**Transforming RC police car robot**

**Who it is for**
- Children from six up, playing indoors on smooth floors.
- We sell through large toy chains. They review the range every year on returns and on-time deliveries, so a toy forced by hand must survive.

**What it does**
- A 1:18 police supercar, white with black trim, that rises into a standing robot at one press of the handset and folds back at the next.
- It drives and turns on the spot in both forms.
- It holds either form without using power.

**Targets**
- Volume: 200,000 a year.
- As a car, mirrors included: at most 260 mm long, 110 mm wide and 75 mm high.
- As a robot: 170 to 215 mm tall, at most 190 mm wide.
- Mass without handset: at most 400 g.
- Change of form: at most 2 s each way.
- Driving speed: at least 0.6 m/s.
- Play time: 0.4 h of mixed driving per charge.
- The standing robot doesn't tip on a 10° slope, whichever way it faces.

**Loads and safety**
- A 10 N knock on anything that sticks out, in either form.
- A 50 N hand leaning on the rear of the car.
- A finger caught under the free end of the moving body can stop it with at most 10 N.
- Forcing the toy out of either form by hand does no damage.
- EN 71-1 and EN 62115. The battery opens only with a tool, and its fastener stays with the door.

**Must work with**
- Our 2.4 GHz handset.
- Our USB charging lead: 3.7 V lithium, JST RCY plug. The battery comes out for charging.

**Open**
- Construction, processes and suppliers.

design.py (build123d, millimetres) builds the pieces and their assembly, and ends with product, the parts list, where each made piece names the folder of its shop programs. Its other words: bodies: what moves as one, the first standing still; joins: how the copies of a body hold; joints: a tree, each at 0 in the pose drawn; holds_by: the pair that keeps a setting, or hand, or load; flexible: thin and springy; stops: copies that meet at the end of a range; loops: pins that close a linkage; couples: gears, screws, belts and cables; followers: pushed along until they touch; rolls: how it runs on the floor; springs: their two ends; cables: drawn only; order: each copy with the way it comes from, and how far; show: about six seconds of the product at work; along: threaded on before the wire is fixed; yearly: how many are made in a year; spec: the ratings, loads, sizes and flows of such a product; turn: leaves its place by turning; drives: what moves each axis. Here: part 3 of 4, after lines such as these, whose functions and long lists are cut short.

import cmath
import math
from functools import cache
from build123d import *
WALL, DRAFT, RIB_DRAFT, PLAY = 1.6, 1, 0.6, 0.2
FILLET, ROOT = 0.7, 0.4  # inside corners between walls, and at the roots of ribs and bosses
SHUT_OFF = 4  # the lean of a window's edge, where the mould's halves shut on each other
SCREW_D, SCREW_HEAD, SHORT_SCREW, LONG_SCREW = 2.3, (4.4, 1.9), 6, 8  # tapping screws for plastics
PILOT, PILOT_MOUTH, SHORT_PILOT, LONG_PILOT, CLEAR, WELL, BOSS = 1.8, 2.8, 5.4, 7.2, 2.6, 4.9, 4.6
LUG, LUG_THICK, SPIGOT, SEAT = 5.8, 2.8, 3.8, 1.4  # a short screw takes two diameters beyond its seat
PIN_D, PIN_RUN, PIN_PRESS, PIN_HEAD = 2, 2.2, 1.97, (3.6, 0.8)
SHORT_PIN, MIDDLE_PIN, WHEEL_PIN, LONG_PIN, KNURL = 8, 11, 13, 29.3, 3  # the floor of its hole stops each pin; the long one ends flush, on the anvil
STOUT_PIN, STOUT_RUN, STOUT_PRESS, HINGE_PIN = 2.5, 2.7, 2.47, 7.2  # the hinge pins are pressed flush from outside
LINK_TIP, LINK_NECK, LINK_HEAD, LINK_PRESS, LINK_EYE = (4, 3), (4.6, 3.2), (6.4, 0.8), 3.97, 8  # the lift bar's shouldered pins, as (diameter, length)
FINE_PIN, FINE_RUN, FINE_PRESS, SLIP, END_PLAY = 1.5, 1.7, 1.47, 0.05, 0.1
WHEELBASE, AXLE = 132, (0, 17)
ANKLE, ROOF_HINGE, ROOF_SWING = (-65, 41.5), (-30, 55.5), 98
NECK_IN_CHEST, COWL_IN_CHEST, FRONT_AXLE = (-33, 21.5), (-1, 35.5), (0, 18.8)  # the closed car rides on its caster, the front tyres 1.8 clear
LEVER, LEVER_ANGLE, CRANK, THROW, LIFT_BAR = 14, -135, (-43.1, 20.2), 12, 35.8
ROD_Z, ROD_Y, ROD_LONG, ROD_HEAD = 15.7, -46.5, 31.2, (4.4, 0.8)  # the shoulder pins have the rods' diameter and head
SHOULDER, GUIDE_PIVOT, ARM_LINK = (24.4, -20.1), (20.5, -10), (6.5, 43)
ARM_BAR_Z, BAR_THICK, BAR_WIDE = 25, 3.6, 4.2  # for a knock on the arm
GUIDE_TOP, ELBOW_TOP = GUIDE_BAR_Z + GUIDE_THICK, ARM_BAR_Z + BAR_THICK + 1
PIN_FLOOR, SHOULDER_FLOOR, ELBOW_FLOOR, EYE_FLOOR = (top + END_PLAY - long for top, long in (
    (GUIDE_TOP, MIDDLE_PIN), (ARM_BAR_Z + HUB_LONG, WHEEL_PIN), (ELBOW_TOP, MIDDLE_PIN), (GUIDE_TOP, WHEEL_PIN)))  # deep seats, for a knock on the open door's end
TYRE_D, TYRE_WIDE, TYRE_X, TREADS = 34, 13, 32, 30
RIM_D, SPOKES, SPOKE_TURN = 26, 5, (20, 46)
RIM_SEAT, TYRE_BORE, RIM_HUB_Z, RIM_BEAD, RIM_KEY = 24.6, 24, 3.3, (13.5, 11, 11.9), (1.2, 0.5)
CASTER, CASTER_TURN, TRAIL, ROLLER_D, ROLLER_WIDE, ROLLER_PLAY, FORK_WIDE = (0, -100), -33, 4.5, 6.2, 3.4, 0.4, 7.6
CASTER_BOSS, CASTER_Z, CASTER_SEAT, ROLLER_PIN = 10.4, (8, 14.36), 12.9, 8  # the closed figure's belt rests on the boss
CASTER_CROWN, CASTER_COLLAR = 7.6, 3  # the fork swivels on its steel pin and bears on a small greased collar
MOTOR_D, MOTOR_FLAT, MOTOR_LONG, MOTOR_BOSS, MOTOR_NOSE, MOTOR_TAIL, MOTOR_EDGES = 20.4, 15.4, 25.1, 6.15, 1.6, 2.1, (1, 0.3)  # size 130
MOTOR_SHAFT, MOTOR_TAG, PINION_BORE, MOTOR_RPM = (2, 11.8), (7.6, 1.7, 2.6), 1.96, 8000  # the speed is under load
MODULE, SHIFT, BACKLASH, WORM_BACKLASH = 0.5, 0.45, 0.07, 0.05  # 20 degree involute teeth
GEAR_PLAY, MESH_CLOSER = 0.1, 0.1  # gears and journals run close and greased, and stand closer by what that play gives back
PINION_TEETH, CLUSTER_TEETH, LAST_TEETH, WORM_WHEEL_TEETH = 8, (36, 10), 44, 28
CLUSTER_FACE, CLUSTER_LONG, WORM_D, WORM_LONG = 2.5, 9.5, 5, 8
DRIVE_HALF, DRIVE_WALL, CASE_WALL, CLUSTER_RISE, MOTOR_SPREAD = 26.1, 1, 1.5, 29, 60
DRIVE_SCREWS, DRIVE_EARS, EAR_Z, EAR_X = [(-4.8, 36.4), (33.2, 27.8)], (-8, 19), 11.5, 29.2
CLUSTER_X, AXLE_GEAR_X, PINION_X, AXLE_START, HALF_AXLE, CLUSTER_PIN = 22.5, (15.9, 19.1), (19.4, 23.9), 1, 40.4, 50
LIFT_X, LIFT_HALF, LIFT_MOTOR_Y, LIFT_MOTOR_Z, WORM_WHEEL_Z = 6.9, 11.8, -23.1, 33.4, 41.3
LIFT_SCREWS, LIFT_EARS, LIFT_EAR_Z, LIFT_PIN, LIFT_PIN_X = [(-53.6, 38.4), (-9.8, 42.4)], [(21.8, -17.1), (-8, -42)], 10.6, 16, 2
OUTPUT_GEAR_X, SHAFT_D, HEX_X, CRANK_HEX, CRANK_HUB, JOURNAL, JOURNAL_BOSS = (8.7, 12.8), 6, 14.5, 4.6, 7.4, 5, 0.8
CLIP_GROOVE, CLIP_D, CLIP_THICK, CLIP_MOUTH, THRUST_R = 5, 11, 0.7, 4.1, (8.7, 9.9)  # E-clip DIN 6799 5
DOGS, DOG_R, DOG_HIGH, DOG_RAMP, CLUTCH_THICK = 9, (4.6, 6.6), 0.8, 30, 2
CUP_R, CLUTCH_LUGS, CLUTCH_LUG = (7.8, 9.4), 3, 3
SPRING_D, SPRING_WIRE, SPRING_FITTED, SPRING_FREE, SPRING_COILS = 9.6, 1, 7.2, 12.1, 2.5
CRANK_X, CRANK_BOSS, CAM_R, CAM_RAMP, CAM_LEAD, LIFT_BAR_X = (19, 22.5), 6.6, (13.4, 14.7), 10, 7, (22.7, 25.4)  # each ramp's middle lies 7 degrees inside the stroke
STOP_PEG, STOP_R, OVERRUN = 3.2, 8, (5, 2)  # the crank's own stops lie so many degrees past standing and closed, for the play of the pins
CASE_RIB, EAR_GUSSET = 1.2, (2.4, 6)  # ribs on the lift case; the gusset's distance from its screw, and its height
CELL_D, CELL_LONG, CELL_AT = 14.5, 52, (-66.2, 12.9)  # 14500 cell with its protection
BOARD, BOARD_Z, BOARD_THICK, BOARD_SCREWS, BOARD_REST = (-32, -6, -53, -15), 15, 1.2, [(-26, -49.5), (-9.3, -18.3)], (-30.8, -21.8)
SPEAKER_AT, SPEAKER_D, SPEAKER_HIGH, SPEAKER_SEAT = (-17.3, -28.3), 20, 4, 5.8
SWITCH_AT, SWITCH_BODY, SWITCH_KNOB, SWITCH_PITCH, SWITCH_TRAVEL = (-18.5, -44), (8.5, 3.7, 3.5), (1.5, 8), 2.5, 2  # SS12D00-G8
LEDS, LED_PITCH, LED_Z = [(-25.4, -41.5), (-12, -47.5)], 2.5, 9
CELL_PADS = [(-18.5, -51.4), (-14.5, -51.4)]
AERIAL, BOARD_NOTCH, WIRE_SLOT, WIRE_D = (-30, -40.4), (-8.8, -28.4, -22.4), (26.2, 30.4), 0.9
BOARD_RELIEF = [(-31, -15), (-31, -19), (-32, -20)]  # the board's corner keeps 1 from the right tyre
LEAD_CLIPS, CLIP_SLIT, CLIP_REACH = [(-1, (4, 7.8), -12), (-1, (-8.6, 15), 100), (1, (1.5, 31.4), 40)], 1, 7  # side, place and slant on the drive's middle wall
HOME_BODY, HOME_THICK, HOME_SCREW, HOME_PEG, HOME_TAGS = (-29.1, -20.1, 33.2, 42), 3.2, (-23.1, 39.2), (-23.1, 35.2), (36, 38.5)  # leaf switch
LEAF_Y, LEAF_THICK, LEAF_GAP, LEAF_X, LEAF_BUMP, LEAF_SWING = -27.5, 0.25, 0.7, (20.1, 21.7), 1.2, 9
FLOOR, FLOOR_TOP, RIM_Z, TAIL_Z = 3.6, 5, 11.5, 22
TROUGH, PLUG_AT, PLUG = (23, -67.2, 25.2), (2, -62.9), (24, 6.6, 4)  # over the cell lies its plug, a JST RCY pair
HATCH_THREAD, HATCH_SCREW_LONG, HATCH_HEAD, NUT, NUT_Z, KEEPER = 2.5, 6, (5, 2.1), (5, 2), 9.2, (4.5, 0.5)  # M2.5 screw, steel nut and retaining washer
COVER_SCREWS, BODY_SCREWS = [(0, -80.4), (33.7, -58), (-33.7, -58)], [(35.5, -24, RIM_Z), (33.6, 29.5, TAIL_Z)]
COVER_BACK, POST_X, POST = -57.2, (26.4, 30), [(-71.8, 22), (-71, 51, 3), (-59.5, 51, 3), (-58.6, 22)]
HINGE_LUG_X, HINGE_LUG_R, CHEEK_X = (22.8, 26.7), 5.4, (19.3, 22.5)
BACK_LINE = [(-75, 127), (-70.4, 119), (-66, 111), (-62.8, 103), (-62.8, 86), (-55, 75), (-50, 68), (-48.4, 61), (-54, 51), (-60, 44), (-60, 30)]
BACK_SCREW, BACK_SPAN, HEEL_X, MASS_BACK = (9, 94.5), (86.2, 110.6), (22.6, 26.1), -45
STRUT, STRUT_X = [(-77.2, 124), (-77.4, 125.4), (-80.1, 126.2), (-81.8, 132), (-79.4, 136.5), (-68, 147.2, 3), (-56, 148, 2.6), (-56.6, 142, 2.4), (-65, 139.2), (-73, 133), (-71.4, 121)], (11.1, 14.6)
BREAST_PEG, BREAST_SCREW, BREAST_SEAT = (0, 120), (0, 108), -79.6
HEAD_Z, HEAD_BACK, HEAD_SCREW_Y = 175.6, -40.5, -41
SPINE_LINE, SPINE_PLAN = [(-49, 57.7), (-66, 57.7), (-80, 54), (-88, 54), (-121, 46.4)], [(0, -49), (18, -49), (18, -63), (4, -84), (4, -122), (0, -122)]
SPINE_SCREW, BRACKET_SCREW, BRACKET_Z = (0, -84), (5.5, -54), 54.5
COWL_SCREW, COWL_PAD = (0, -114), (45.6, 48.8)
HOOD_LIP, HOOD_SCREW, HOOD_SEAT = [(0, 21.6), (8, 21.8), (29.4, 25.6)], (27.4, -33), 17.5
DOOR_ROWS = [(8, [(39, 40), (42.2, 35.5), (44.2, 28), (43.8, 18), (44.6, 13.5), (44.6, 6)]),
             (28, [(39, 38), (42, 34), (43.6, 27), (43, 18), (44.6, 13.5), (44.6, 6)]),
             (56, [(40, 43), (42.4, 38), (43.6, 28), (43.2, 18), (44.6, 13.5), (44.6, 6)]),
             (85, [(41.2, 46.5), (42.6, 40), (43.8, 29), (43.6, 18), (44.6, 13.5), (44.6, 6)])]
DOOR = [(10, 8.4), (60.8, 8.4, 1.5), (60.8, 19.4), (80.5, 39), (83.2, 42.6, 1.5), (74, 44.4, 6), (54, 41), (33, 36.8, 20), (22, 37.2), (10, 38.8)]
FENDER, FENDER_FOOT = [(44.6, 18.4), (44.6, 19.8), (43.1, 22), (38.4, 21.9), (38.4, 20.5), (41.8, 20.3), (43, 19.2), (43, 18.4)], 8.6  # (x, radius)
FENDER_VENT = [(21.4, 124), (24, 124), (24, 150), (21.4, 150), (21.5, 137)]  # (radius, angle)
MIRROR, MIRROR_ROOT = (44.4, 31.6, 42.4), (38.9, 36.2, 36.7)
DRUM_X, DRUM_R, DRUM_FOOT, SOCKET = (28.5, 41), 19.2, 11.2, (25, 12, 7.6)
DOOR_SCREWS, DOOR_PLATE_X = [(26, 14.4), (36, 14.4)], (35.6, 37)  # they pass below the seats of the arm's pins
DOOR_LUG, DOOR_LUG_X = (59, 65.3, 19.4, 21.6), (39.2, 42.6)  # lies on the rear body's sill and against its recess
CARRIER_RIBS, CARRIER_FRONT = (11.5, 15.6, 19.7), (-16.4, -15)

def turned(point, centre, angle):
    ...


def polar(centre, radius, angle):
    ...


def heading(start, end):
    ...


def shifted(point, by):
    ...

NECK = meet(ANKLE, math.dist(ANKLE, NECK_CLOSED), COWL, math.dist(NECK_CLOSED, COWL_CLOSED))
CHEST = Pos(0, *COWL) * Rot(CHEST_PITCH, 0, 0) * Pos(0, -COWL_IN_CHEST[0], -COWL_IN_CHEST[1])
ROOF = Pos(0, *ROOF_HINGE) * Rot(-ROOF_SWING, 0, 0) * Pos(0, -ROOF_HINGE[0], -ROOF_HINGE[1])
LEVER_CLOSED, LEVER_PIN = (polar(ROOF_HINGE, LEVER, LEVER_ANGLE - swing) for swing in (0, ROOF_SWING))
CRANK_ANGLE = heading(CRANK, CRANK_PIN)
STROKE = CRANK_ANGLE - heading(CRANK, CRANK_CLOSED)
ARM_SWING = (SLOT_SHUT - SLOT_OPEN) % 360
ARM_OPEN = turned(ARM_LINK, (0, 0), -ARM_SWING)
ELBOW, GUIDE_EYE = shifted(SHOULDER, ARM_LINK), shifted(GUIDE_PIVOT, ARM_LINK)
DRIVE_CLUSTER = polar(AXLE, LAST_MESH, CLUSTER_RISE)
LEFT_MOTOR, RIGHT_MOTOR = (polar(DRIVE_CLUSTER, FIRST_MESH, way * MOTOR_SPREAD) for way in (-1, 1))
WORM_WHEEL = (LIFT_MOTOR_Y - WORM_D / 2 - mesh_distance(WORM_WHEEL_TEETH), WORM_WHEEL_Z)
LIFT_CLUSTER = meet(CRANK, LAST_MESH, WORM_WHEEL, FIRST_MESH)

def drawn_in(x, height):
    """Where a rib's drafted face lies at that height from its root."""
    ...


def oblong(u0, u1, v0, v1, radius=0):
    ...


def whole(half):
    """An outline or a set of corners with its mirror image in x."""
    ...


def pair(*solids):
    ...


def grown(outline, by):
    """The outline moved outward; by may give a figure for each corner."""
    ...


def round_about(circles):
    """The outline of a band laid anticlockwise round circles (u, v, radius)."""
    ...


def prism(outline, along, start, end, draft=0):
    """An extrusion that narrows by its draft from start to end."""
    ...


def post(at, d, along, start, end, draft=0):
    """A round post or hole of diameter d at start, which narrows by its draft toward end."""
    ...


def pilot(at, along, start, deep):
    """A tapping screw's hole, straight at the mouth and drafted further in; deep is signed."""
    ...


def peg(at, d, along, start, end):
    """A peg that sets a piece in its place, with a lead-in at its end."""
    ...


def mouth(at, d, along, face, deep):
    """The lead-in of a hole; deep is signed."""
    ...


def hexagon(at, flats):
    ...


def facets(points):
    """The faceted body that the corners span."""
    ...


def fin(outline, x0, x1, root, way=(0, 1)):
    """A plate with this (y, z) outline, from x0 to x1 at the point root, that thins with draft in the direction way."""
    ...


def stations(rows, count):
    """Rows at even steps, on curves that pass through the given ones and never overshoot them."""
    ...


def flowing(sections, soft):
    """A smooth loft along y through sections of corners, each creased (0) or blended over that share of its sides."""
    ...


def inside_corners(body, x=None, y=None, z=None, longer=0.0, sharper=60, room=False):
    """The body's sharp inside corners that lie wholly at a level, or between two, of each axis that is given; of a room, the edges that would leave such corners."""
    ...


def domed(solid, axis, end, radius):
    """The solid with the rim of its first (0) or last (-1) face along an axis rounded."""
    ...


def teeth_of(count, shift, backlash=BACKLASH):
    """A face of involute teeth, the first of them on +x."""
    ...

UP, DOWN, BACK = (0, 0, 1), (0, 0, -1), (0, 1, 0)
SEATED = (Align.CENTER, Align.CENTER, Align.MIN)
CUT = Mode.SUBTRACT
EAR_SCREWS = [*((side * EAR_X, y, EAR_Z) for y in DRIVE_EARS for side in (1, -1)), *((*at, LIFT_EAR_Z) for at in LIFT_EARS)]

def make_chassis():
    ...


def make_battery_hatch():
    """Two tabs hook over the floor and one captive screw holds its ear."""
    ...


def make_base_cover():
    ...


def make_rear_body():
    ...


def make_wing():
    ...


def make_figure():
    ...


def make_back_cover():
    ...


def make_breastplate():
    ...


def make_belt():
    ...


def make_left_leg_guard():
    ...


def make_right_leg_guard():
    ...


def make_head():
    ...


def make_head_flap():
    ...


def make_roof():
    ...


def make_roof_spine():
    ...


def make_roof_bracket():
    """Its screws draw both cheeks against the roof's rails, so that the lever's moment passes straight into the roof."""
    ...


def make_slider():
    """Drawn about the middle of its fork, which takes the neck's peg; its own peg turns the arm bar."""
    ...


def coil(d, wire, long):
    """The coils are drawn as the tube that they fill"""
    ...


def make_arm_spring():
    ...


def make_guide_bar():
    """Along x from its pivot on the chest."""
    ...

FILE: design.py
@cache
def door_form(inner=WALL, outer=0.0):
    """The door's skin between two depths under its outside."""
    sections = [(y, [*((x - outer, z) for x, z in line), *((x - inner, z) for x, z in line[::-1])]) for y, line in stations(DOOR_ROWS, 7)]
    return flowing(sections, [0, 0, 0.45, 0, 0, 0, 0, 0, 0, 0.45, 0, 0])


def ring(profile, axis_at=FRONT_AXLE):
    """A profile (x, radius) turned about the front axle."""
    return Solid.revolve(Face(Wire.make_polygon([(x, axis_at[0], axis_at[1] + r) for x, r in profile])), 360, Axis((0, *axis_at), (1, 0, 0)))


@cache
def make_left_door():
    (x, y, z), (crown, arch) = MIRROR, FENDER[2]
    with BuildPart() as door:
        add(door_form(WALL + 0.1))
        add(ring([(crown, arch - 1), (crown, arch), (crown - 4, arch + 0.8), (crown - 4, arch - 1)]) & door_form(WALL / 2, -4))  # the blend into the fender
        add(prism(DOOR, "x", 36, 50, DRAFT), mode=Mode.INTERSECT)
        add(post(FRONT_AXLE, 2 * FENDER[4][1] + 0.6, "x", 50, 30, RIB_DRAFT), mode=CUT)
        add(ring(FENDER) - prism(oblong(-30, 30, -10, FENDER_FOOT), "x", 36, 50, -DRAFT))
        add(prism([polar(FRONT_AXLE, r, a) for r, a in FENDER_VENT], "x", 50, 40.6, DRAFT), mode=CUT)
        # the mirror on its stalk
        add(facets([(px + thick, py + wide, pz) for (px, py, pz), half in ((MIRROR_ROOT, 2.2), ((x - 0.2, y, z - 1), 1.4)) for thick in (-1.4, 1.4) for wide in (-half, half)]))
        for reach in (-4, 4.4):
            add(Solid.make_loft([Wire([Edge.make_ellipse(3 * size, 1.8 * size, Plane((x + reach * t, y + reach * t * 0.22, z), x_dir=(0, 1, 0), z_dir=(1, 0, 0)))]) for t, size in ((0, 1), (0.5, 0.8), (0.85, 0.55), (1, 0.3))]))
        add(prism(oblong(*DOOR_LUG), "x", *DOOR_LUG_X[::-1], RIB_DRAFT))
        add([post(at, BOSS - 0.2, "x", DOOR_PLATE_X[1], 43.2, -DRAFT) for at in DOOR_SCREWS])
        add([post(at, PILOT, "x", DOOR_PLATE_X[1], 42.1) for at in DOOR_SCREWS], mode=CUT)
    return door.part


def make_right_door():
    return mirror(make_left_door(), Plane.YZ)


@cache
def make_left_wheel_carrier():
    inner, outer = DRUM_X
    face, across, flats = SOCKET
    shelf = ARM_BAR_Z - PLAY
    with BuildPart() as carrier:
        add(ring([(inner, 0.5), (inner, DRUM_R - 1), (inner + 0.8, DRUM_R - 0.2), (outer, DRUM_R), (outer, DRUM_R - 1.3), (inner + 1.5, DRUM_R - 1.5), (inner + 1.5, 0.5)]))
        fillet(inside_corners(carrier.part), FILLET)
        add(prism([(-30, -10), (30, -10), (30, DRUM_FOOT), (-30, DRUM_FOOT)], "x", outer, 20, -RIB_DRAFT), mode=CUT)
        # the socket with its ribs, and the wheel's bearing
        add([post(FRONT_AXLE, across, "x", inner + 0.5, face, DRAFT), post(FRONT_AXLE, JOURNAL, "x", inner + 1, TYRE_X + RIM_HUB_Z - PLAY, DRAFT),
             *(prism(oblong(CARRIER_FRONT[0], 16.4, z, z + 1.4), "x", inner + 0.5, face + 0.8, DRAFT) for z in CARRIER_RIBS),
             *(prism(oblong(*span, CARRIER_RIBS[0], top), "x", inner + 0.5, face + 0.8, DRAFT) for span, top in ((CARRIER_FRONT, CARRIER_RIBS[-1] + 1.4), ((-3.8, 3.8), CARRIER_RIBS[1])))])
        fillet([*inside_corners(carrier.part, x=inner, y=(CARRIER_FRONT[1] - PLAY, 20), z=(CARRIER_RIBS[0] + 1, 30), longer=2), *inside_corners(carrier.part, x=inner + 1.5)], ROOT)
        # the plate that is screwed to the door, and the shelf for the two bars
        add([prism([(16.8, DRUM_FOOT), (40, DRUM_FOOT, 1), (40, shelf, 1), (17.7, shelf), (18.5, FRONT_AXLE[1])], "x", *DOOR_PLATE_X),
             prism([(18.2, shelf - 4.2), (GUIDE_EYE[1] + 2.8, shelf - 4.2), (GUIDE_EYE[1] + 2.8, shelf), (17.3, shelf)], "x", 36, GUIDE_EYE[0] - 2.6, RIB_DRAFT)
             & prism([(40, 10), (40, 40), (20, 40), (20, 30), (28.4, 21.5), (29.4, 10)], "z", 10, 30)])
        fillet(inside_corners(carrier.part, x=DOOR_PLATE_X[0], y=(DRUM_R - 1, 40), z=(shelf - 5, shelf), longer=5), ROOT)
        # blocks under the shelf, which give the seats of the two pins their depth
        add([prism(oblong(front, at[1] + 2.5, floor - 1.1, shelf - 3), "x", 36, at[0] - 2.1, RIB_DRAFT)
             for front, at, floor in ((18.4, ELBOW, ELBOW_FLOOR), (GUIDE_EYE[1] - 2.5, GUIDE_EYE, EYE_FLOOR))])
        add([prism(hexagon(FRONT_AXLE, flats), "x", face, inner, DRAFT), post(FRONT_AXLE, PIN_RUN, "x", 20, 50), *(post(at, CLEAR, "x", 30, 40) for at in DOOR_SCREWS),
             *(post(at, PIN_PRESS, "z", floor, 30) for at, floor in ((ELBOW, ELBOW_FLOOR), (GUIDE_EYE, EYE_FLOOR)))], mode=CUT)
    return carrier.part


def make_right_wheel_carrier():
    return mirror(make_left_wheel_carrier(), Plane.YZ)


# ================================================================ wheels, along z from their inner side
def rim_keys(play):
    """Ribs along the rim's seat, which turn the tyre."""
    wide, high = RIM_KEY
    key = prism(oblong(RIM_SEAT / 2 - 0.6, RIM_SEAT / 2 + high + play, -wide / 2 - play, wide / 2 + play), "z", RIM_BEAD[1] + 0.1, 6 - play, RIB_DRAFT)
    return [Rot(0, 0, 360 * k / SPOKES) * key for k in range(SPOKES)]


def make_rim():
    (bead, low, high), seat, lip, top = RIM_BEAD, RIM_SEAT / 2, RIM_D / 2, TYRE_WIDE - 0.1
    with BuildPart() as rim:
        with BuildSketch(Plane.XZ):
            Polygon((seat - 1.3, 0.3), (seat - 0.2, 0.3), (seat, low), (bead - 0.3, low), (bead, low + 0.3), (bead, high), (lip, high), (lip, top - 0.3), (lip - 0.4, top), (seat - 0.4, top), (seat - 1.55, 9.4), align=None)
            Polygon((0, RIM_HUB_Z), (2.4, RIM_HUB_Z), (2.5, 9.4), (4, 9.4), (3.6, 11.6), (1.8, 11.9), (1.5, top - 0.3), (0, top - 0.1), align=None)
        revolve(axis=Axis.Z)
        spoke = facets([*((2.4, y, 9.4) for y in (-2.3, 2.3)), *((seat - 0.9, y, 9.4) for y in (-1.1, 1.1)), *((2.4, y, 10.9) for y in (-2.1, 2.1)),
                        *((seat - 0.7, y, 11.4) for y in (-0.9, 0.9)), (2.4, 0, 12.1), (seat - 0.6, 0, 12.3)])
        with PolarLocations(0, SPOKES):
            add(spoke)
        add(rim_keys(0))
        with Locations((0, 0, RIM_HUB_Z)):
            Cylinder(PIN_PRESS / 2, AXLE_START + HALF_AXLE - TYRE_X - RIM_HUB_Z, align=SEATED, mode=CUT)
    return rim.part


def make_tyre():
    """Drawn slack: its bore is stretched onto the rim, and its outer lip snaps over the rim's bead."""
    (bead, low, high), seat, bore, tread, lip = RIM_BEAD, RIM_SEAT / 2, TYRE_BORE / 2, TYRE_D / 2, RIM_D / 2
    grooves = [p for z in (4.2, 6.5, 8.8) for p in ((tread, z - 0.5), (tread - 0.3, z), (tread, z + 0.5))]
    with BuildPart() as tyre:
        with BuildSketch(Plane.XZ):
            Polygon((bore - 0.2, 0), (seat + 1.3, 0), (seat + 1.6, 9), (tread - 1.9, 9), (tread - 1.7, 0), (tread - 0.7, 0), (tread, 1.2), *grooves, (tread, TYRE_WIDE - 1.6), (tread - 0.5, TYRE_WIDE - 0.5),
                    (tread - 1.6, TYRE_WIDE), (lip + 0.1, TYRE_WIDE - 0.2), (lip + 0.1, high), (bead + 0.1, high), (bead + 0.1, low), (bore, low), align=None)
        revolve(axis=Axis.Z)
        add(rim_keys(0.05), mode=CUT)
        for z in (0, TYRE_WIDE):
            with Locations((0, 0, z)), PolarLocations(tread, TREADS):
                Box(1, 0.8, 5.6, mode=CUT)
    return tyre.part


def make_caster_fork():
    """About its swivel, the roller trailing toward +y."""
    crown, gap, floor = CASTER_CROWN, ROLLER_WIDE / 2 + ROLLER_PLAY, CASTER_SEAT + END_PLAY - SHORT_PIN
    hub = [(-2.4, crown - 0.4), (-2.2, floor - 0.8), *(polar((TRAIL, ROLLER_D / 2), ROLLER_D / 2 + ROLLER_PLAY, angle) for angle in (161, 141, 121)), (TRAIL, crown - 0.4)]
    with BuildPart() as fork:
        add(pair(fin([(-2.6, crown), (-2.3, 3.6), (TRAIL - 1.5, 1, 1.5), (TRAIL + 2.5, 1, 2), (TRAIL + 2.7, crown)], gap, FORK_WIDE / 2, (0, crown), (0, -1))))
        add([prism(oblong(-FORK_WIDE / 2, FORK_WIDE / 2, -2.6, TRAIL + 2.7), "z", ROLLER_D + ROLLER_PLAY, crown), prism(hub, "x", -gap - 0.5, gap + 0.5),
             post((0, 0), CASTER_COLLAR, "z", CASTER_Z[0], crown, -45)])
        add([post((0, 0), PIN_PRESS, "z", floor, 20), post((TRAIL, ROLLER_D / 2), FINE_PRESS, "x", -5, 5)], mode=CUT)
    return fork.part


def make_caster_roller():
    with BuildPart() as roller:
        Cylinder(ROLLER_D / 2, ROLLER_WIDE)
        fillet(roller.edges().filter_by(GeomType.CIRCLE), 0.8)
        Hole(FINE_RUN / 2)
    return roller.part

# ================================================================ gearing, along z
def make_motor_pinion():
    with BuildPart() as pinion:
        extrude(teeth_of(PINION_TEETH, SHIFT), PINION_X[1] - PINION_X[0], dir=UP)
        Hole(PINION_BORE / 2)
    return pinion.part


def make_cluster_gear():
    with BuildPart() as gear:
        extrude(teeth_of(CLUSTER_TEETH[0], -SHIFT), CLUSTER_FACE, dir=UP)
        extrude(teeth_of(CLUSTER_TEETH[1], SHIFT), CLUSTER_LONG, dir=UP)
        Hole((PIN_D + GEAR_PLAY) / 2)
    return gear.part


def make_axle_gear():
    face = AXLE_GEAR_X[1] - AXLE_GEAR_X[0]
    with BuildPart() as gear:
        extrude(teeth_of(LAST_TEETH, -SHIFT), face, dir=UP)
        add(post((0, 0), 18, "z", face, face - 1.6), mode=CUT)
        add(post((0, 0), JOURNAL + 0.2, "z", 1, DRIVE_HALF - CASE_WALL - PLAY - AXLE_GEAR_X[0], DRAFT))
        Hole(PIN_PRESS / 2)
    return gear.part


def make_worm():
    """Single start, right-handed; the middle of a groove lies on +x at z = 0."""
    lead, pitch, flank = math.pi * MODULE, WORM_D / 2, math.tan(math.radians(20))
    half = lambda r: lead / 4 + WORM_BACKLASH / 2 + (r - pitch) * flank
    root, tip = pitch - 1.2 * MODULE, pitch + MODULE
    section = Face(Wire.make_polygon([(root, 0, -half(root)), (tip + 0.1, 0, -half(tip + 0.1)), (tip + 0.1, 0, half(tip + 0.1)), (root, 0, half(root))]))
    groove = Solid.sweep(section, Wire([Edge.make_helix(lead, lead, pitch)]), is_frenet=True)
    with BuildPart() as worm:
        Cylinder(tip, WORM_LONG, rotation=(0, 0, 90))
        for turn in range(-3, 3):
            add(Pos(0, 0, turn * lead) * groove, mode=CUT)
        Hole(PINION_BORE / 2)
    return worm.part


WORM_WHEEL_LONG = LIFT_HALF - CASE_WALL - PLAY + CLUSTER_FACE / 2


def make_worm_wheel():
    with BuildPart() as wheel:
        extrude(teeth_of(WORM_WHEEL_TEETH, 0, WORM_BACKLASH), CLUSTER_FACE, dir=UP)
        add(post((0, 0), 5.8, "z", 1, WORM_WHEEL_LONG - 4.5, DRAFT))
        extrude(Pos(0, 0, WORM_WHEEL_LONG - 4.5) * teeth_of(PINION_TEETH, SHIFT), 4.5, dir=UP)
        Hole((FINE_PIN + GEAR_PLAY) / 2)
    return wheel.part


def dogs(base, way, start=0.0):
    """The clutch's face teeth, with a ramp on each side."""
    lean, teeth = DOG_HIGH / math.tan(math.radians(DOG_RAMP)), []
    for k in range(DOGS):
        half = lambda r, level: r * math.tan(math.pi / DOGS / 2) + lean * (0.5 - level) - 0.03
        teeth.append(facets([(*turned((r, side * half(r, level)), (0, 0), 360 * (k + start) / DOGS), base + way * DOG_HIGH * level) for r in DOG_R for side in (-1, 1) for level in (-0.1, 0.9)]))
    return teeth


def make_output_gear():
    face = OUTPUT_GEAR_X[1] - OUTPUT_GEAR_X[0]
    with BuildPart() as gear:
        extrude(teeth_of(LAST_TEETH, -SHIFT), face, dir=UP)
        with BuildSketch(Plane.XY.offset(face)):
            Circle(8.8)
            Circle(SHAFT_D / 2 + 1.8, mode=CUT)
        extrude(amount=-2.1, mode=CUT)
        Hole((SHAFT_D + GEAR_PLAY) / 2)
        add(dogs(0, -1))
    return gear.part


def spokes(wide, reach, start, end, draft=0):
    """The lugs of the clutch's hub, or their slots in the shaft's cup."""
    return [Rot(0, 0, 360 * k / CLUTCH_LUGS) * prism(oblong(CUP_R[0] - 1, reach, -wide / 2, wide / 2), "z", start, end, draft) for k in range(CLUTCH_LUGS)]


def make_clutch_hub():
    """Its lugs slide in the shaft's cup, further out than the dogs, so that their friction can't bind it; z = 0 is the output gear's face."""
    with BuildPart() as hub:
        with BuildSketch(Plane.XY.offset(-DOG_HIGH)):
            Circle(CUP_R[0] - PLAY)
            Circle(SHAFT_D / 2 + PLAY, mode=CUT)
        extrude(amount=-CLUTCH_THICK)
        add(spokes(CLUTCH_LUG, CUP_R[1] - 0.1, -DOG_HIGH - CLUTCH_THICK, -DOG_HIGH))
        add(dogs(-DOG_HIGH, 1, 0.5))
    return hub.part


SPRING_X = OUTPUT_GEAR_X[0] - DOG_HIGH - CLUTCH_THICK - SPRING_FITTED
SHAFT_END, GROOVE_X = CRANK_X[0] - 0.2, (OUTPUT_GEAR_X[1], OUTPUT_GEAR_X[1] + CLIP_THICK + SLIP)


def make_output_shaft():
    """z is the product's x: journal, the cup for spring and hub, the gear's seat, the groove of the clip that keeps the clutch together, the crank's hexagon."""
    start, wall = LIFT_X - LIFT_HALF - JOURNAL_BOSS, LIFT_X - LIFT_HALF + CASE_WALL
    back, rim, slot = SPRING_X - CASE_WALL, OUTPUT_GEAR_X[0] - 2 * PLAY, SPRING_X + SPRING_FITTED - DOG_HIGH - 0.5
    with BuildPart() as shaft:
        add([peg((0, 0), JOURNAL, "z", back, start), post((0, 0), JOURNAL + 2, "z", wall + PLAY, back), post((0, 0), 2 * CUP_R[1], "z", back, rim, RIB_DRAFT)])
        add([post((0, 0), 2 * CUP_R[0] - 0.1, "z", SPRING_X, rim, -RIB_DRAFT), *spokes(CLUTCH_LUG + PLAY, 12, slot, rim, -RIB_DRAFT), *spokes(CLUTCH_LUG, 12, rim - 0.6, rim, -45)], mode=CUT)
        add([post((0, 0), SHAFT_D, "z", rim, SPRING_X, -RIB_DRAFT), post((0, 0), SHAFT_D, "z", rim, GROOVE_X[0]), post((0, 0), CLIP_GROOVE, "z", *GROOVE_X),
             peg((0, 0), SHAFT_D, "z", GROOVE_X[1], HEX_X), prism(hexagon((0, 0), CRANK_HEX), "z", HEX_X, SHAFT_END, RIB_DRAFT)])
        add([post((0, 0), 2.9, "z", start, SHAFT_END - SHORT_PILOT - 1.6, RIB_DRAFT), post((0, 0), PILOT, "z", SHAFT_END - SHORT_PILOT, SHAFT_END)], mode=CUT)
    return shaft.part


def make_clutch_spring():
    return coil(SPRING_D, SPRING_WIRE, SPRING_FITTED)


def make_crank():
    """z is the product's x, the pin lies on +x. Its rim is a cam, which holds the home switch shut between the ends of the stroke; its slot runs on the case's stop peg."""
    low, high = CRANK_X
    middle, shut, spare = STROKE / 2 - CRANK_ANGLE, STROKE - 2 * CAM_LEAD, math.degrees(PLAY / STOP_R)
    cam = [polar((0, 0), r, middle + turn + side * (span - CAM_RAMP) / 2) for r, turn, span in zip(CAM_R[::-1], (0, 180), (shut, 360 - shut)) for side in (-1, 0, 1)]
    with BuildPart() as crank:
        with BuildSketch(Plane.XY.offset(low)):
            with BuildLine():
                ThreePointArc(*cam[:3])
                Line(*cam[2:4])
                ThreePointArc(*cam[3:])
                Line(cam[5], cam[0])
            make_face()
            with BuildLine(mode=Mode.PRIVATE):
                track = CenterArc((0, 0), STOP_R, 180 - CRANK_ANGLE - OVERRUN[0] + spare, STROKE + sum(OVERRUN) - 2 * spare)
            SlotArc(track, STOP_PEG + 2 * PLAY, mode=CUT)
        extrude(amount=high - low - 0.6)
        add([post((THROW, 0), CRANK_BOSS, "z", low, high, RIB_DRAFT), peg((0, 0), CRANK_HUB, "z", low + 0.2, HEX_X)])
        add([prism(hexagon((0, 0), CRANK_HEX + SLIP), "z", HEX_X, SHAFT_END, RIB_DRAFT), post((0, 0), CLEAR, "z", low - 1, high), post((0, 0), WELL, "z", SHAFT_END + SEAT, high),
             post((THROW, 0), LINK_PRESS, "z", low, high), *(post(polar((0, 0), 8, a), 5, "z", low + 1.4, high) for a in (60, -60))], mode=CUT)
    return crank.part


def make_lift_bar():
    with BuildPart() as bar:
        with BuildSketch():
            Rectangle(LIFT_BAR, 4.2, align=(Align.MIN, Align.CENTER))
            with Locations((0, 0), (LIFT_BAR, 0)):
                Circle(LINK_EYE / 2)
                Circle((LINK_NECK[0] + PLAY) / 2, mode=CUT)
        extrude(amount=LIFT_BAR_X[1] - LIFT_BAR_X[0])
    return bar.part


# ================================================================ gear cases, split across x
def can(at, grow):
    """The outline of a motor that lies along x with its flats level."""
    return post(at, MOTOR_D + 2 * grow, "x", -30, 30) & prism(oblong(at[0] - 15, at[0] + 15, at[1] - MOTOR_FLAT / 2 - grow, at[1] + MOTOR_FLAT / 2 + grow), "x", -30, 30)


DRIVE_CASE = round_about([(*AXLE, 13.4), (-5, 3, 4), (22.4, 4.6, 4.6), (*shifted(LEFT_MOTOR, (3, 0)), 9.4), (*shifted(RIGHT_MOTOR, (5.2, 2.8)), 7.1), (*shifted(RIGHT_MOTOR, (-5.6, 3.4)), 6.5)])
BELOW_FLOOR = oblong(-70, 50, -20, FLOOR_TOP)


def ear(x, y, z, root):
    """A foot on a case's side, slotted for its screw; root is the wall's x."""
    out, spare = math.copysign(1, x - root), -drawn_in(0, abs(x - root) - PLAY)
    foot = prism(oblong(y - 3.4, y + 3.4, z - spare, z + SEAT + spare), "x", root - out, x + out * 2.2, RIB_DRAFT)
    return foot - post((x, y), CLEAR, "z", 0, 20) - prism([(x, y - CLEAR / 2), (x + 4 * out, y - CLEAR / 2 - 0.2), (x + 4 * out, y + CLEAR / 2 + 0.2), (x, y + CLEAR / 2)], "z", 0, 20)


def lugs(screws, middle, start, end, web, draft=RIB_DRAFT):
    """Round lugs outside a case, each tied to the wall by a web that points to the middle."""
    roots = [[turned(shifted(at, (u, v)), at, heading(at, middle)) for u, v, _ in oblong(0, 5, -web / 2, web / 2)] for at in screws]
    return [*(post(at, LUG, "x", start, end, draft) for at in screws), *(prism(root, "x", start, end, draft) for root in roots)]


def screw_bosses(screws, face, way, through):
    """The spigots that set two halves to each other, and the screws' pilot holes."""
    tip = face + way * (through + 0.9)
    return [post(at, SPIGOT, "x", face - way, tip) for at in screws], [pilot(at, "x", tip, -way * LONG_PILOT) for at in screws]


def spigot_seats(screws, face, way):
    return [post(at, d, "x", face, face + way * deep) for at in screws for d, deep in ((SPIGOT + 0.15, 1), (CLEAR, LUG_THICK))]


def drive_shell(lug_long, web):
    inner = DRIVE_HALF - CASE_WALL
    with BuildPart() as shell:
        add([domed(prism(DRIVE_CASE, "x", DRIVE_WALL, DRIVE_HALF, RIB_DRAFT), Axis.X, -1, CASE_WALL + FILLET), *lugs(DRIVE_SCREWS, DRIVE_CLUSTER, DRIVE_WALL, DRIVE_WALL + lug_long, web)])
        add(domed(prism(grown(DRIVE_CASE, -CASE_WALL), "x", DRIVE_WALL, inner, RIB_DRAFT), Axis.X, -1, FILLET), mode=CUT)
        # cradles for the motors' bosses, open toward the cluster gear
        for at in (LEFT_MOTOR, RIGHT_MOTOR):
            add(post(at, MOTOR_BOSS + 2.6, "x", MOTOR_LONG / 2 + 0.1, inner + 0.1, -RIB_DRAFT) - post(at, MOTOR_BOSS + 0.1, "x", MOTOR_LONG / 2, inner + 0.1, RIB_DRAFT))
        fillet(inside_corners(shell.part, x=inner), ROOT)
        add(post(DRIVE_CLUSTER, 19.6, "x", inner, 0, -RIB_DRAFT), mode=CUT)
        add([post(DRIVE_CLUSTER, BOSS, "x", inner + 0.5, CLUSTER_X + PLAY), post(AXLE, JOURNAL + 0.4, "x", DRIVE_HALF - 0.5, TYRE_X + RIM_HUB_Z - PLAY, DRAFT), *(ear(EAR_X, y, EAR_Z, DRIVE_HALF) for y in DRIVE_EARS)])
        fillet([*inside_corners(shell.part, x=inner, longer=BOSS), *inside_corners(shell.part, x=DRIVE_HALF, z=(EAR_Z + SEAT + 1, 50)), *inside_corners(shell.part, x=(DRIVE_WALL, DRIVE_WALL + lug_long))], ROOT)
        add([post(AXLE, PIN_RUN, "x", 20, 40), post(AXLE, 2.8, "x", inner, 29.6, RIB_DRAFT), post(DRIVE_CLUSTER, PIN_D + SLIP, "x", 20, CLUSTER_PIN / 2 + 0.1),
             prism(BELOW_FLOOR, "x", DRIVE_WALL, 40, -SHUT_OFF), prism(oblong(-14, -4, *WIRE_SLOT), "x", DRIVE_WALL, CLIP_REACH + 1, SHUT_OFF)], mode=CUT)
    return shell.part


def make_left_drive_case():
    with BuildPart() as case:
        add(drive_shell(LUG_THICK, 4))
        add(spigot_seats(DRIVE_SCREWS, DRIVE_WALL, 1), mode=CUT)
    return case.part


def make_right_drive_case():
    spigots, pilots = screw_bosses(DRIVE_SCREWS, -DRIVE_WALL, 1, 2 * DRIVE_WALL)
    with BuildPart() as case:
        add([drive_shell(LONG_PILOT - 1.4, 3).mirror(Plane.YZ), *spigots])
        add(pilots, mode=CUT)
    return case.part


def make_drive_wall():
    """The middle wall of the drive case: it steadies both motors, grips their leads clear of the gears, and backs the half axles when the wheels are pressed on."""
    with BuildPart() as wall:
        add([prism(DRIVE_CASE, "x", -DRIVE_WALL, DRIVE_WALL), *lugs(DRIVE_SCREWS, DRIVE_CLUSTER, -DRIVE_WALL, DRIVE_WALL, 4, 0)])
        add([post(AXLE, JOURNAL, "x", 0, side * 4, DRAFT) for side in (1, -1)])
        add([prism([turned(shifted(at, (u, jaw * v)), at, slant) for u, v, _ in oblong(-1.5, 1.5, CLIP_SLIT / 2, CLIP_SLIT / 2 + 1.2)], "x", 0, side * CLIP_REACH, RIB_DRAFT)
             for side, at, slant in LEAD_CLIPS for jaw in (1, -1)])
        add([can(LEFT_MOTOR, 0.15), can(RIGHT_MOTOR, 0.15), post(DRIVE_CLUSTER, PIN_RUN, "x", -2, 2),
             *pair(post(AXLE, PIN_RUN, "x", AXLE_START - SLIP, 6)), *(post(at, SPIGOT + 0.1, "x", -2, 2) for at in DRIVE_SCREWS), prism(BELOW_FLOOR, "x", -2, 2)], mode=CUT)
    return wall.part


LIFT_BACK = LIFT_MOTOR_Y + MOTOR_FLAT / 2 + CASE_WALL + 0.3
LIFT_CASE = round_about([(-52.6, 1.5, 3), (LIFT_BACK - 3, 1.5, 3), (LIFT_BACK - 5, 42.6, 5), (*WORM_WHEEL, 9.5), (*LIFT_CLUSTER, 11.2), (*CRANK, 13.3)])
LIFT_CLUSTER_X = LIFT_X + LIFT_HALF - CASE_WALL - 0.4


def lift_shell(side, lug_long, web):
    outer, inner, foot = LIFT_X + side * LIFT_HALF, LIFT_X + side * (LIFT_HALF - CASE_WALL), LIFT_MOTOR_Z - MOTOR_LONG - 0.1
    ledge = lambda y0, y1, z0, z1: prism(oblong(y0, y1, z0, z1), "x", inner + side * 0.3, LIFT_X, RIB_DRAFT)
    front = LIFT_MOTOR_Y - MOTOR_FLAT / 2 - 0.05
    with BuildPart() as shell:
        add([domed(prism(LIFT_CASE, "x", LIFT_X, outer, RIB_DRAFT), Axis.X, min(-side, 0), CASE_WALL + FILLET), *lugs(LIFT_SCREWS, WORM_WHEEL, LIFT_X, LIFT_X + side * lug_long, web),
             ear(*LIFT_EARS[side < 0], LIFT_EAR_Z, outer - side * FILLET * 2)])
        add(domed(prism(grown(LIFT_CASE, -CASE_WALL), "x", LIFT_X, inner, RIB_DRAFT), Axis.X, min(-side, 0), FILLET), mode=CUT)
        # ledges over, under and in front of the motor
        add([ledge(LIFT_MOTOR_Y - 4.6, LIFT_BACK - 0.8, LIFT_MOTOR_Z + 0.05, LIFT_MOTOR_Z + 1.55), ledge(LIFT_MOTOR_Y + 4.2, LIFT_BACK - 0.8, foot - 1.5, foot),
             ledge(front - 1.5, LIFT_MOTOR_Y - 4.2, foot - 1.5, foot), ledge(front - 1.5, front, foot - 1, foot + 3.4)])
        if side < 0:
            add(post(CRANK, JOURNAL + 2.4, "x", inner - 0.5, outer - JOURNAL_BOSS))
        fillet([*inside_corners(shell.part, y=(front - 2, LIFT_BACK + PLAY)), *inside_corners(shell.part, x=outer, y=(-60, front - 2))], ROOT)
        add([post((LIFT_X, LIFT_MOTOR_Y), MOTOR_BOSS + 0.1, "z", LIFT_MOTOR_Z - 1, LIFT_MOTOR_Z + 2), prism(BELOW_FLOOR, "x", LIFT_X, outer + side, -SHUT_OFF),
             post(CRANK, (CRANK_HUB if side > 0 else JOURNAL) + GEAR_PLAY, "x", inner - side, outer + side)], mode=CUT)
    return shell.part


LIFT_PINS = [(LIFT_CLUSTER, PIN_D), (WORM_WHEEL, FINE_PIN)]


def make_left_lift_case():
    outer, (spigots, pilots) = LIFT_X + LIFT_HALF, screw_bosses(LIFT_SCREWS, LIFT_X, -1, 0)
    with BuildPart() as case:
        add([lift_shell(1, LONG_PILOT + 0.6, 3), *spigots])
        add([peg(HOME_PEG, PIN_D, "x", outer - 0.5, outer + 2.4), post(HOME_SCREW, BOSS, "x", outer - 0.5, outer - SHORT_PILOT - 1.2, DRAFT)])
        # two rails that hold the home switch square, the crank's stop peg, and a gusset on the ear that takes the lift bar's pull
        add([prism(oblong(*HOME_BODY[:2], z, z + CASE_RIB), "x", outer - 0.5, outer + CASE_RIB, DRAFT) for z in (HOME_BODY[2] - SLIP - CASE_RIB, HOME_BODY[3] + SLIP)])
        add(peg(polar(CRANK, STOP_R, 180), STOP_PEG, "x", outer - 0.5, outer + 3))
        ear_x, ear_y = LIFT_EARS[0]
        gusset = [(outer - 0.5, LIFT_EAR_Z + PLAY), (ear_x + 2, LIFT_EAR_Z + 2 * PLAY), (ear_x + 2, LIFT_EAR_Z + SEAT + PLAY), (outer - 0.5, LIFT_EAR_Z + EAR_GUSSET[1])]
        add(prism(gusset, "y", ear_y - 5, ear_y) & prism(oblong(ear_y - EAR_GUSSET[0] - CASE_RIB, ear_y - EAR_GUSSET[0], 0, 30), "x", outer - 1, ear_x + 3, RIB_DRAFT))
        # a rib that stops the output gear, and with it the shaft, from walking out
        face, inner = OUTPUT_GEAR_X[1] + PLAY, outer - CASE_WALL
        add(post(CRANK, 2 * THRUST_R[1], "x", face, inner + 0.1, -RIB_DRAFT) - post(CRANK, 2 * THRUST_R[0], "x", face, inner + 0.1, RIB_DRAFT))
        fillet(inside_corners(case.part, x=inner), ROOT)
        add(post(LIFT_CLUSTER, 19.6, "x", inner, 0, -RIB_DRAFT) & post(CRANK, 2 * (THRUST_R[1] + FILLET), "x", outer, face - 1), mode=CUT)
        add(post(LIFT_CLUSTER, BOSS, "x", LIFT_CLUSTER_X + PLAY, outer - 0.5))
        add([*pilots, pilot(HOME_SCREW, "x", outer, -SHORT_PILOT), *(post(at, d + SLIP, "x", LIFT_X, LIFT_PIN_X + LIFT_PIN + SLIP) for at, d in LIFT_PINS),
             *(mouth(at, d + SLIP, "x", x, 0.3) for (at, d), x in zip(LIFT_PINS, (LIFT_CLUSTER_X + PLAY, inner)))], mode=CUT)
    return case.part


def make_right_lift_case():
    outer, inner = LIFT_X - LIFT_HALF, LIFT_X - LIFT_HALF + CASE_WALL
    with BuildPart() as case:
        add(lift_shell(-1, LUG_THICK, 4))
        add([post(LIFT_CLUSTER, BOSS - 0.2, "x", inner - 0.5, LIFT_CLUSTER_X - CLUSTER_LONG - PLAY, RIB_DRAFT), post(WORM_WHEEL, BOSS - 0.6, "x", inner - 0.5, LIFT_X - CLUSTER_FACE / 2 - PLAY, RIB_DRAFT)])
        fillet(inside_corners(case.part, x=inner), ROOT)
        add([post(at, d, "x", outer, LIFT_PIN_X - 1.2, DRAFT) for at, d in LIFT_PINS], mode=CUT)
        add([*(post(at, d + SLIP, "x", LIFT_PIN_X, 20) for at, d in LIFT_PINS), *spigot_seats(LIFT_SCREWS, LIFT_X, -1),
             prism(oblong(LIFT_MOTOR_Y - 3.6, LIFT_MOTOR_Y + 3.6, 0, 12.4), "x", outer - 1, inner + 0.1)], mode=CUT)
    return case.part


# ================================================================ pins, axle and board
def pin_profile(long, d=PIN_D, head=PIN_HEAD):
    """The head stands on z = 0 and the shank points down. Where it is pressed in, a knurl is rolled on that isn't drawn"""
    return [(0, -long), (d / 2 - 0.25, -long), (d / 2, -long + 0.4), (d / 2, 0), (head[0] / 2, 0), (head[0] / 2, head[1] - 0.25), (head[0] / 2 - 0.3, head[1]), (0, head[1])]


def link_profile():
    """Its shoulder is z = 0: the knurled tip lies below, the lift bar's seat and the head above."""
    return [*pin_profile(LINK_TIP[1], LINK_TIP[0])[:4], (LINK_NECK[0] / 2, 0), *((r, z + LINK_NECK[1]) for r, z in pin_profile(0, LINK_NECK[0], LINK_HEAD)[3:])]


def headed_pin(profile):
    with BuildPart() as pin:
        with BuildSketch(Plane.XZ):
            Polygon(*profile, align=None)
        revolve(axis=Axis.Z)
    return pin.part


def make_short_pin():
    return headed_pin(pin_profile(SHORT_PIN))


def make_middle_pin():
    return headed_pin(pin_profile(MIDDLE_PIN))


def make_shoulder_pin():
    return headed_pin(pin_profile(WHEEL_PIN, STOUT_PIN, ROD_HEAD))


def make_long_pin():
    return headed_pin(pin_profile(LONG_PIN))


def make_wheel_pin():
    return headed_pin(pin_profile(WHEEL_PIN))


def make_link_pin():
    return headed_pin(link_profile())


def dowel(d, long):
    with BuildPart() as pin:
        Cylinder(d / 2, long, align=SEATED)
        chamfer(pin.edges().filter_by(GeomType.CIRCLE), d / 10)
    return pin.part


def make_roller_pin():
    """Its ends stand just proud of the fork."""
    return dowel(FINE_PIN, ROLLER_PIN)


def make_slider_rod():
    return headed_pin(pin_profile(ROD_LONG, STOUT_PIN, ROD_HEAD))


def make_hinge_pin():
    """z = 0 is its outer, knurled end."""
    return dowel(STOUT_PIN, HINGE_PIN)


def make_half_axle():
    return dowel(PIN_D, HALF_AXLE)


SWITCH_PINS = [shifted(SWITCH_AT, (k * SWITCH_PITCH, 0)) for k in (-1, 0, 1)]
LED_PINS = [[shifted(at, (0, side * LED_PITCH / 2)) for side in (-1, 1)] for at in LEDS]


def make_receiver_board():
    x0, x1, y0, y1 = BOARD
    with BuildPart() as board:
        with BuildSketch():
            with Locations(((x0 + x1) / 2, (y0 + y1) / 2)):
                Rectangle(x1 - x0, y1 - y0)
            with Locations((x1, sum(BOARD_NOTCH[1:]) / 2)):
                RectangleRounded(2 * (x1 - BOARD_NOTCH[0]), BOARD_NOTCH[2] - BOARD_NOTCH[1], 1, mode=CUT)
            Polygon(*BOARD_RELIEF[::-1], (x0, y1), align=None, mode=CUT)
            with Locations(*BOARD_SCREWS):
                Circle(1.35, mode=CUT)
            with Locations(*SWITCH_PINS, *CELL_PADS, *LED_PINS[0], *LED_PINS[1]):
                Circle(0.45, mode=CUT)
        extrude(amount=BOARD_THICK)
    return board.part


# ================================================================ bought parts
def make_motor_can():
    """Size 130; the shaft's end of the can is z = 0 and the flats face y."""
    with BuildPart() as motor:
        with BuildSketch():
            Circle(MOTOR_D / 2)
            Rectangle(MOTOR_D + 1, MOTOR_FLAT, mode=Mode.INTERSECT)
        extrude(amount=-MOTOR_LONG)
        for end, radius in zip((-1, 0), MOTOR_EDGES):
            fillet(motor.faces().sort_by(Axis.Z)[end].edges(), radius)
        add(post((0, 0), MOTOR_BOSS, "z", MOTOR_NOSE, -MOTOR_LONG - MOTOR_TAIL))
        with Locations(*((side * MOTOR_TAG[0], side * MOTOR_TAG[1], -MOTOR_LONG - MOTOR_TAG[2]) for side in (1, -1))):
            Box(1.4, 0.4, MOTOR_TAG[2], align=SEATED)
        add(post((0, 0), MOTOR_SHAFT[0] + 0.06, "z", MOTOR_NOSE, -MOTOR_LONG), mode=CUT)
        add(post((0, 0), 13, "z", -3, -MOTOR_LONG + 5), mode=CUT)
    return motor.part


def make_motor_rotor():
    with BuildPart() as rotor:
        add([post((0, 0), MOTOR_SHAFT[0], "z", MOTOR_SHAFT[1], -MOTOR_LONG + 0.2), post((0, 0), 12.4, "z", -3.2, -MOTOR_LONG + 5.2)])
    return rotor.part


def make_cell():
    with BuildPart() as cell:
        Cylinder(CELL_D / 2, CELL_LONG)
        fillet(cell.edges().filter_by(GeomType.CIRCLE), 1)
    return cell.part


def make_cell_plug():
    """The two halves, mated."""
    with BuildPart() as pair_of_plugs:
        Box(*PLUG, align=SEATED)
        fillet(pair_of_plugs.edges().filter_by(Axis.X), 0.6)
    return pair_of_plugs.part


def make_speaker():
    with BuildPart() as speaker:
        Cylinder(SPEAKER_D / 2, 2, align=SEATED)
        Cylinder(6, SPEAKER_HIGH, align=SEATED)
    return speaker.part


def make_power_switch():
    """Hangs under the board, whose underside is z = 0."""
    long, wide, high = SWITCH_BODY
    with BuildPart() as switch:
        add([prism(oblong(-long / 2, long / 2, -wide / 2, wide / 2), "z", 0, -high), *(post((k * SWITCH_PITCH, 0), 0.7, "z", 0, BOARD_THICK + 1) for k in (-1, 0, 1))])
        add([prism(oblong(-2 - SWITCH_TRAVEL / 2, 2 + SWITCH_TRAVEL / 2, -1.35, 1.35), "z", -1, -high + 0.5), prism(oblong(-0.85 - SWITCH_TRAVEL / 2, 0.85 + SWITCH_TRAVEL / 2, -0.85, 0.85), "z", -2, -high)], mode=CUT)
    return switch.part


def make_switch_knob():
    half = SWITCH_KNOB[0] / 2
    with BuildPart() as knob:
        add([prism(oblong(-2, 2, -1.3, 1.3), "z", -1.05, -SWITCH_BODY[2] + 0.55), prism(oblong(-half, half, -half, half), "z", -2, -SWITCH_BODY[2] - SWITCH_KNOB[1])])
    return knob.part


def make_led():
    """3 mm lamp, its flange on z = 0."""
    with BuildPart() as led:
        Cylinder(1.9, 1, align=SEATED)
        Cylinder(1.5, 3.66, align=SEATED)
        with Locations((0, 0, 3.66)):
            Sphere(1.5)
        add([post((side * LED_PITCH / 2, 0), 0.5, "z", 0, LED_Z - BOARD_Z - BOARD_THICK - 1) for side in (1, -1)])
    return led.part


HOME_X, LEAF_ROOT = LIFT_X + LIFT_HALF, (LEAF_Y, HOME_BODY[2])


def blade(y):
    """A blade of the leaf switch, which hangs from its block."""
    return prism(oblong(y, y + LEAF_THICK, CRANK[1] - LEAF_BUMP, HOME_BODY[2]), "x", *LEAF_X)


def make_home_switch():
    """Block, tags and second blade, which the first meets half way up the cam's ramp and then bends back."""
    with BuildPart() as switch:
        add([prism(oblong(*HOME_BODY), "x", HOME_X, HOME_X + HOME_THICK), blade(LEAF_Y + LEAF_THICK + LEAF_GAP), *(prism(oblong(HOME_BODY[1], HOME_BODY[1] + 2, z - 0.2, z + 0.2), "x", *LEAF_X) for z in HOME_TAGS)])
        add([post(HOME_SCREW, CLEAR, "x", 0, 30), post(HOME_PEG, PIN_RUN, "x", 0, 30)], mode=CUT)
    return switch.part


def make_home_leaf():
    """The first blade, whose bump rests on the cam's low side, at the foot of a ramp."""
    with BuildPart() as leaf:
        add([blade(LEAF_Y), post((CRANK[0] + CAM_R[0] + LEAF_BUMP + 0.02, CRANK[1]), 2 * LEAF_BUMP, "x", *LEAF_X)])
        add(prism(oblong(LEAF_Y + LEAF_THICK, 0, 0, 30), "x", 0, 30), mode=CUT)
    return leaf.part


def make_clutch_clip():
    with BuildPart() as clip:
        Cylinder(CLIP_D / 2, CLIP_THICK, align=SEATED)
        Hole(CLIP_GROOVE / 2)
        Box(CLIP_D, CLIP_MOUTH, CLIP_THICK, align=(Align.MIN, Align.CENTER, Align.MIN), mode=CUT)
    return clip.part


def make_hatch_screw():
    (d, high), r = HATCH_HEAD, HATCH_THREAD / 2
    with BuildPart() as screw:
        with BuildSketch(Plane.XZ):
            Polygon((0, -HATCH_SCREW_LONG), (r - 0.3, -HATCH_SCREW_LONG), (r, 0.3 - HATCH_SCREW_LONG), (r, 0), (d / 2, 0), (d / 2, 1.1), (1.5, high), (0, high), align=None)
        revolve(axis=Axis.Z)
        with Locations((0, 0, high)):
            for turn in (0, 90):
                Box(2.4, 0.5, 2, rotation=(0, 0, turn), mode=CUT)
    return screw.part


def make_hatch_nut():
    with BuildPart() as nut:
        with BuildSketch():
            RegularPolygon(NUT[0] / 2, 6, major_radius=False)
            Circle(HATCH_THREAD / 2, mode=CUT)
        extrude(amount=NUT[1])
    return nut.part


def make_retaining_washer():
    """The screw cuts its way through it once; from then on it keeps the screw in the hatch."""
    with BuildPart() as washer:
        Cylinder(KEEPER[0] / 2, KEEPER[1], align=SEATED)
        Hole(HATCH_THREAD / 2 - 0.02)
    return washer.part


def make_screw(long):
    with BuildPart() as screw:
        with BuildSketch(Plane.XZ):
            Polygon((0, -long), (0.25, -long), (SCREW_D / 2, -long + 1.8), (SCREW_D / 2, 0), (SCREW_HEAD[0] / 2, 0), (SCREW_HEAD[0] / 2, 1.1), (1.45, SCREW_HEAD[1]), (0, SCREW_HEAD[1]), align=None)
        revolve(axis=Axis.Z)
        with Locations((0, 0, SCREW_HEAD[1])):
            for turn in (0, 90):
                Box(2.2, 0.5, 1.8, rotation=(0, 0, turn), mode=CUT)
    return screw.part


# ================================================================ where the pieces go
SIDES = (1, -1)  # left, right
FLIP = Rot(180, 0, 0)


def across(x, at, way=1, turn=0):
    """A piece's z laid along +x or -x, through the point (y, z)."""
    return Location(Plane((x, *at[:2]), x_dir=(0, *polar((0, 0), 1, turn)), z_dir=(way, 0, 0)))


def rearward(x, y, z):
    return Location(Plane((x, y, z), x_dir=(1, 0, 0), z_dir=BACK))


def in_chest(side, at, z):
    return CHEST * Pos(side * at[0], at[1], z)


def in_arm(side, at=(0, 0), z=0):
    return in_chest(side, (at[0] + ARM_OPEN[0] - ARM_LINK[0], at[1] + ARM_OPEN[1] - ARM_LINK[1]), z)


def swung(side):
    return in_chest(side, SHOULDER, 0) * Rot(0, 0, -side * ARM_SWING) * Pos(-side * SHOULDER[0], -SHOULDER[1])


def meshed(turn, at, teeth, other, other_teeth):
    """How far a gear is turned, so that its gap takes the tooth of its mate."""
    way = heading(at, other)
    return way + 180 + (180 - (turn - way) * teeth) / other_teeth


CLUSTER_TURN = meshed(0, AXLE, LAST_TEETH, DRIVE_CLUSTER, CLUSTER_TEETH[1])
LIFT_CLUSTER_TURN = meshed(CRANK_ANGLE, CRANK, LAST_TEETH, LIFT_CLUSTER, CLUSTER_TEETH[1])
WORM_WHEEL_TURN = meshed(LIFT_CLUSTER_TURN, LIFT_CLUSTER, CLUSTER_TEETH[0], WORM_WHEEL, PINION_TEETH)
MOTORS = dict(zip(SIDES, (LEFT_MOTOR, RIGHT_MOTOR)))
LIFT_MOTOR = Pos(LIFT_X, LIFT_MOTOR_Y, LIFT_MOTOR_Z)
SWIVEL = Pos(*CASTER) * Rot(0, 0, CASTER_TURN)
# the outer faces of ankle post, hinge lug and neck strut, and that of the roof's lever
HINGES = [(ANKLE, drawn_in(POST_X[1], ANKLE[1] - POST[0][1])), (ROOF_HINGE, drawn_in(HINGE_LUG_X[1], ROOF_HINGE[1] - 52)), (NECK, drawn_in(STRUT_X[1], -56 - NECK[0]))]
LEVER_FACE = drawn_in(CHEEK_X[1], BRACKET_Z + 4 - LEVER_CLOSED[1] - LINK_NECK[0] / 2)

if __name__ == "__main__":
    rim, tyre, pinion, cluster, axle_gear, half_axle = make_rim(), make_tyre(), make_motor_pinion(), make_cluster_gear(), make_axle_gear(), make_half_axle()
    motor, rotor, slider, guide_bar, led = make_motor_can(), make_motor_rotor(), make_slider(), make_guide_bar(), make_led()
    middle_pin, shoulder_pin, rod = make_middle_pin(), make_shoulder_pin(), make_slider_rod()
    hinge_pin, link_pin, wheel_pin, arm_spring = make_hinge_pin(), make_link_pin(), make_wheel_pin(), make_arm_spring()
    short_screw, long_screw = make_screw(SHORT_SCREW), make_screw(LONG_SCREW)
    motors = [*(across(side * MOTOR_LONG / 2, MOTORS[side], side) for side in SIDES), LIFT_MOTOR]
    wheels = [*(across(side * TYRE_X, AXLE, side, SPOKE_TURN[0]) for side in SIDES), *(in_arm(side) * across(side * TYRE_X, FRONT_AXLE, side, SPOKE_TURN[1]) for side in SIDES)]
    wheel_pins = [*(in_arm(side) * across(side * (DRUM_X[0] - END_PLAY), FRONT_AXLE, -side) for side in SIDES), *(in_arm(side, GUIDE_EYE, GUIDE_TOP + END_PLAY) for side in SIDES)]

    middle_pins = [*(in_chest(side, GUIDE_PIVOT, GUIDE_TOP + END_PLAY) for side in SIDES), *(in_arm(side, ELBOW, ELBOW_TOP + END_PLAY) for side in SIDES)]
    short_screws = [*(Pos(x, y, z + SEAT) for x, y, z in EAR_SCREWS), *(Pos(*at, BOARD_Z + BOARD_THICK) for at in BOARD_SCREWS),
                    *(Pos(*at, RIM_Z - SEAT) * FLIP for at in COVER_SCREWS), across(SHAFT_END + SEAT, CRANK),
                    *(in_arm(side) * across(side * DOOR_PLATE_X[0], at, -side) for side in SIDES for at in DOOR_SCREWS), rearward(BREAST_SCREW[0], BREAST_SEAT + SEAT, BREAST_SCREW[1])]
    long_screws = [*(Pos(x, y, z - SEAT) * FLIP for x, y, z in whole(BODY_SCREWS)), *(across(DRIVE_WALL + LUG_THICK, at) for at in DRIVE_SCREWS),
                   *(across(LIFT_X - LUG_THICK, at, -1) for at in LIFT_SCREWS), *(rearward(x, BACK_LINE[4][0] + WALL, z) for x, z in whole([BACK_SCREW])),
                   rearward(0, HEAD_SCREW_Y + SEAT, HEAD_Z), ROOF * Pos(*SPINE_SCREW, SPINE_LINE[2][1] - WALL) * FLIP,
                   *(ROOF * Pos(*at, BRACKET_Z) * FLIP for at in whole([BRACKET_SCREW])), *(in_chest(side, HOOD_SCREW, HOOD_SEAT - SEAT) * FLIP for side in SIDES),
                   across(HOME_X + HOME_THICK, HOME_SCREW), ROOF * Pos(*COWL_SCREW, COWL_PAD[0]) * FLIP]
    assembly = Compound(children=[
        Location() * make_chassis(),  # Chassis-1
        Location() * make_battery_hatch(),  # Battery hatch-1
        Location() * make_base_cover(),  # Base cover-1
        Location() * make_rear_body(),  # Rear body-1
        Location() * make_wing(),  # Wing-1
        Location() * make_figure(),  # Figure-1
        Location() * make_back_cover(),  # Back cover-1
        Location() * make_breastplate(),  # Breastplate-1
        Location() * make_belt(),  # Belt-1
        Location() * make_left_leg_guard(),  # Left leg guard-1
        Location() * make_right_leg_guard(),  # Right leg guard-1
        Location() * make_head(),  # Head-1
        Location() * make_head_flap(),  # Head flap-1
        ROOF * make_roof(),  # Roof-1
        ROOF * make_roof_spine(),  # Roof spine-1
        ROOF * make_roof_bracket(),  # Roof bracket-1
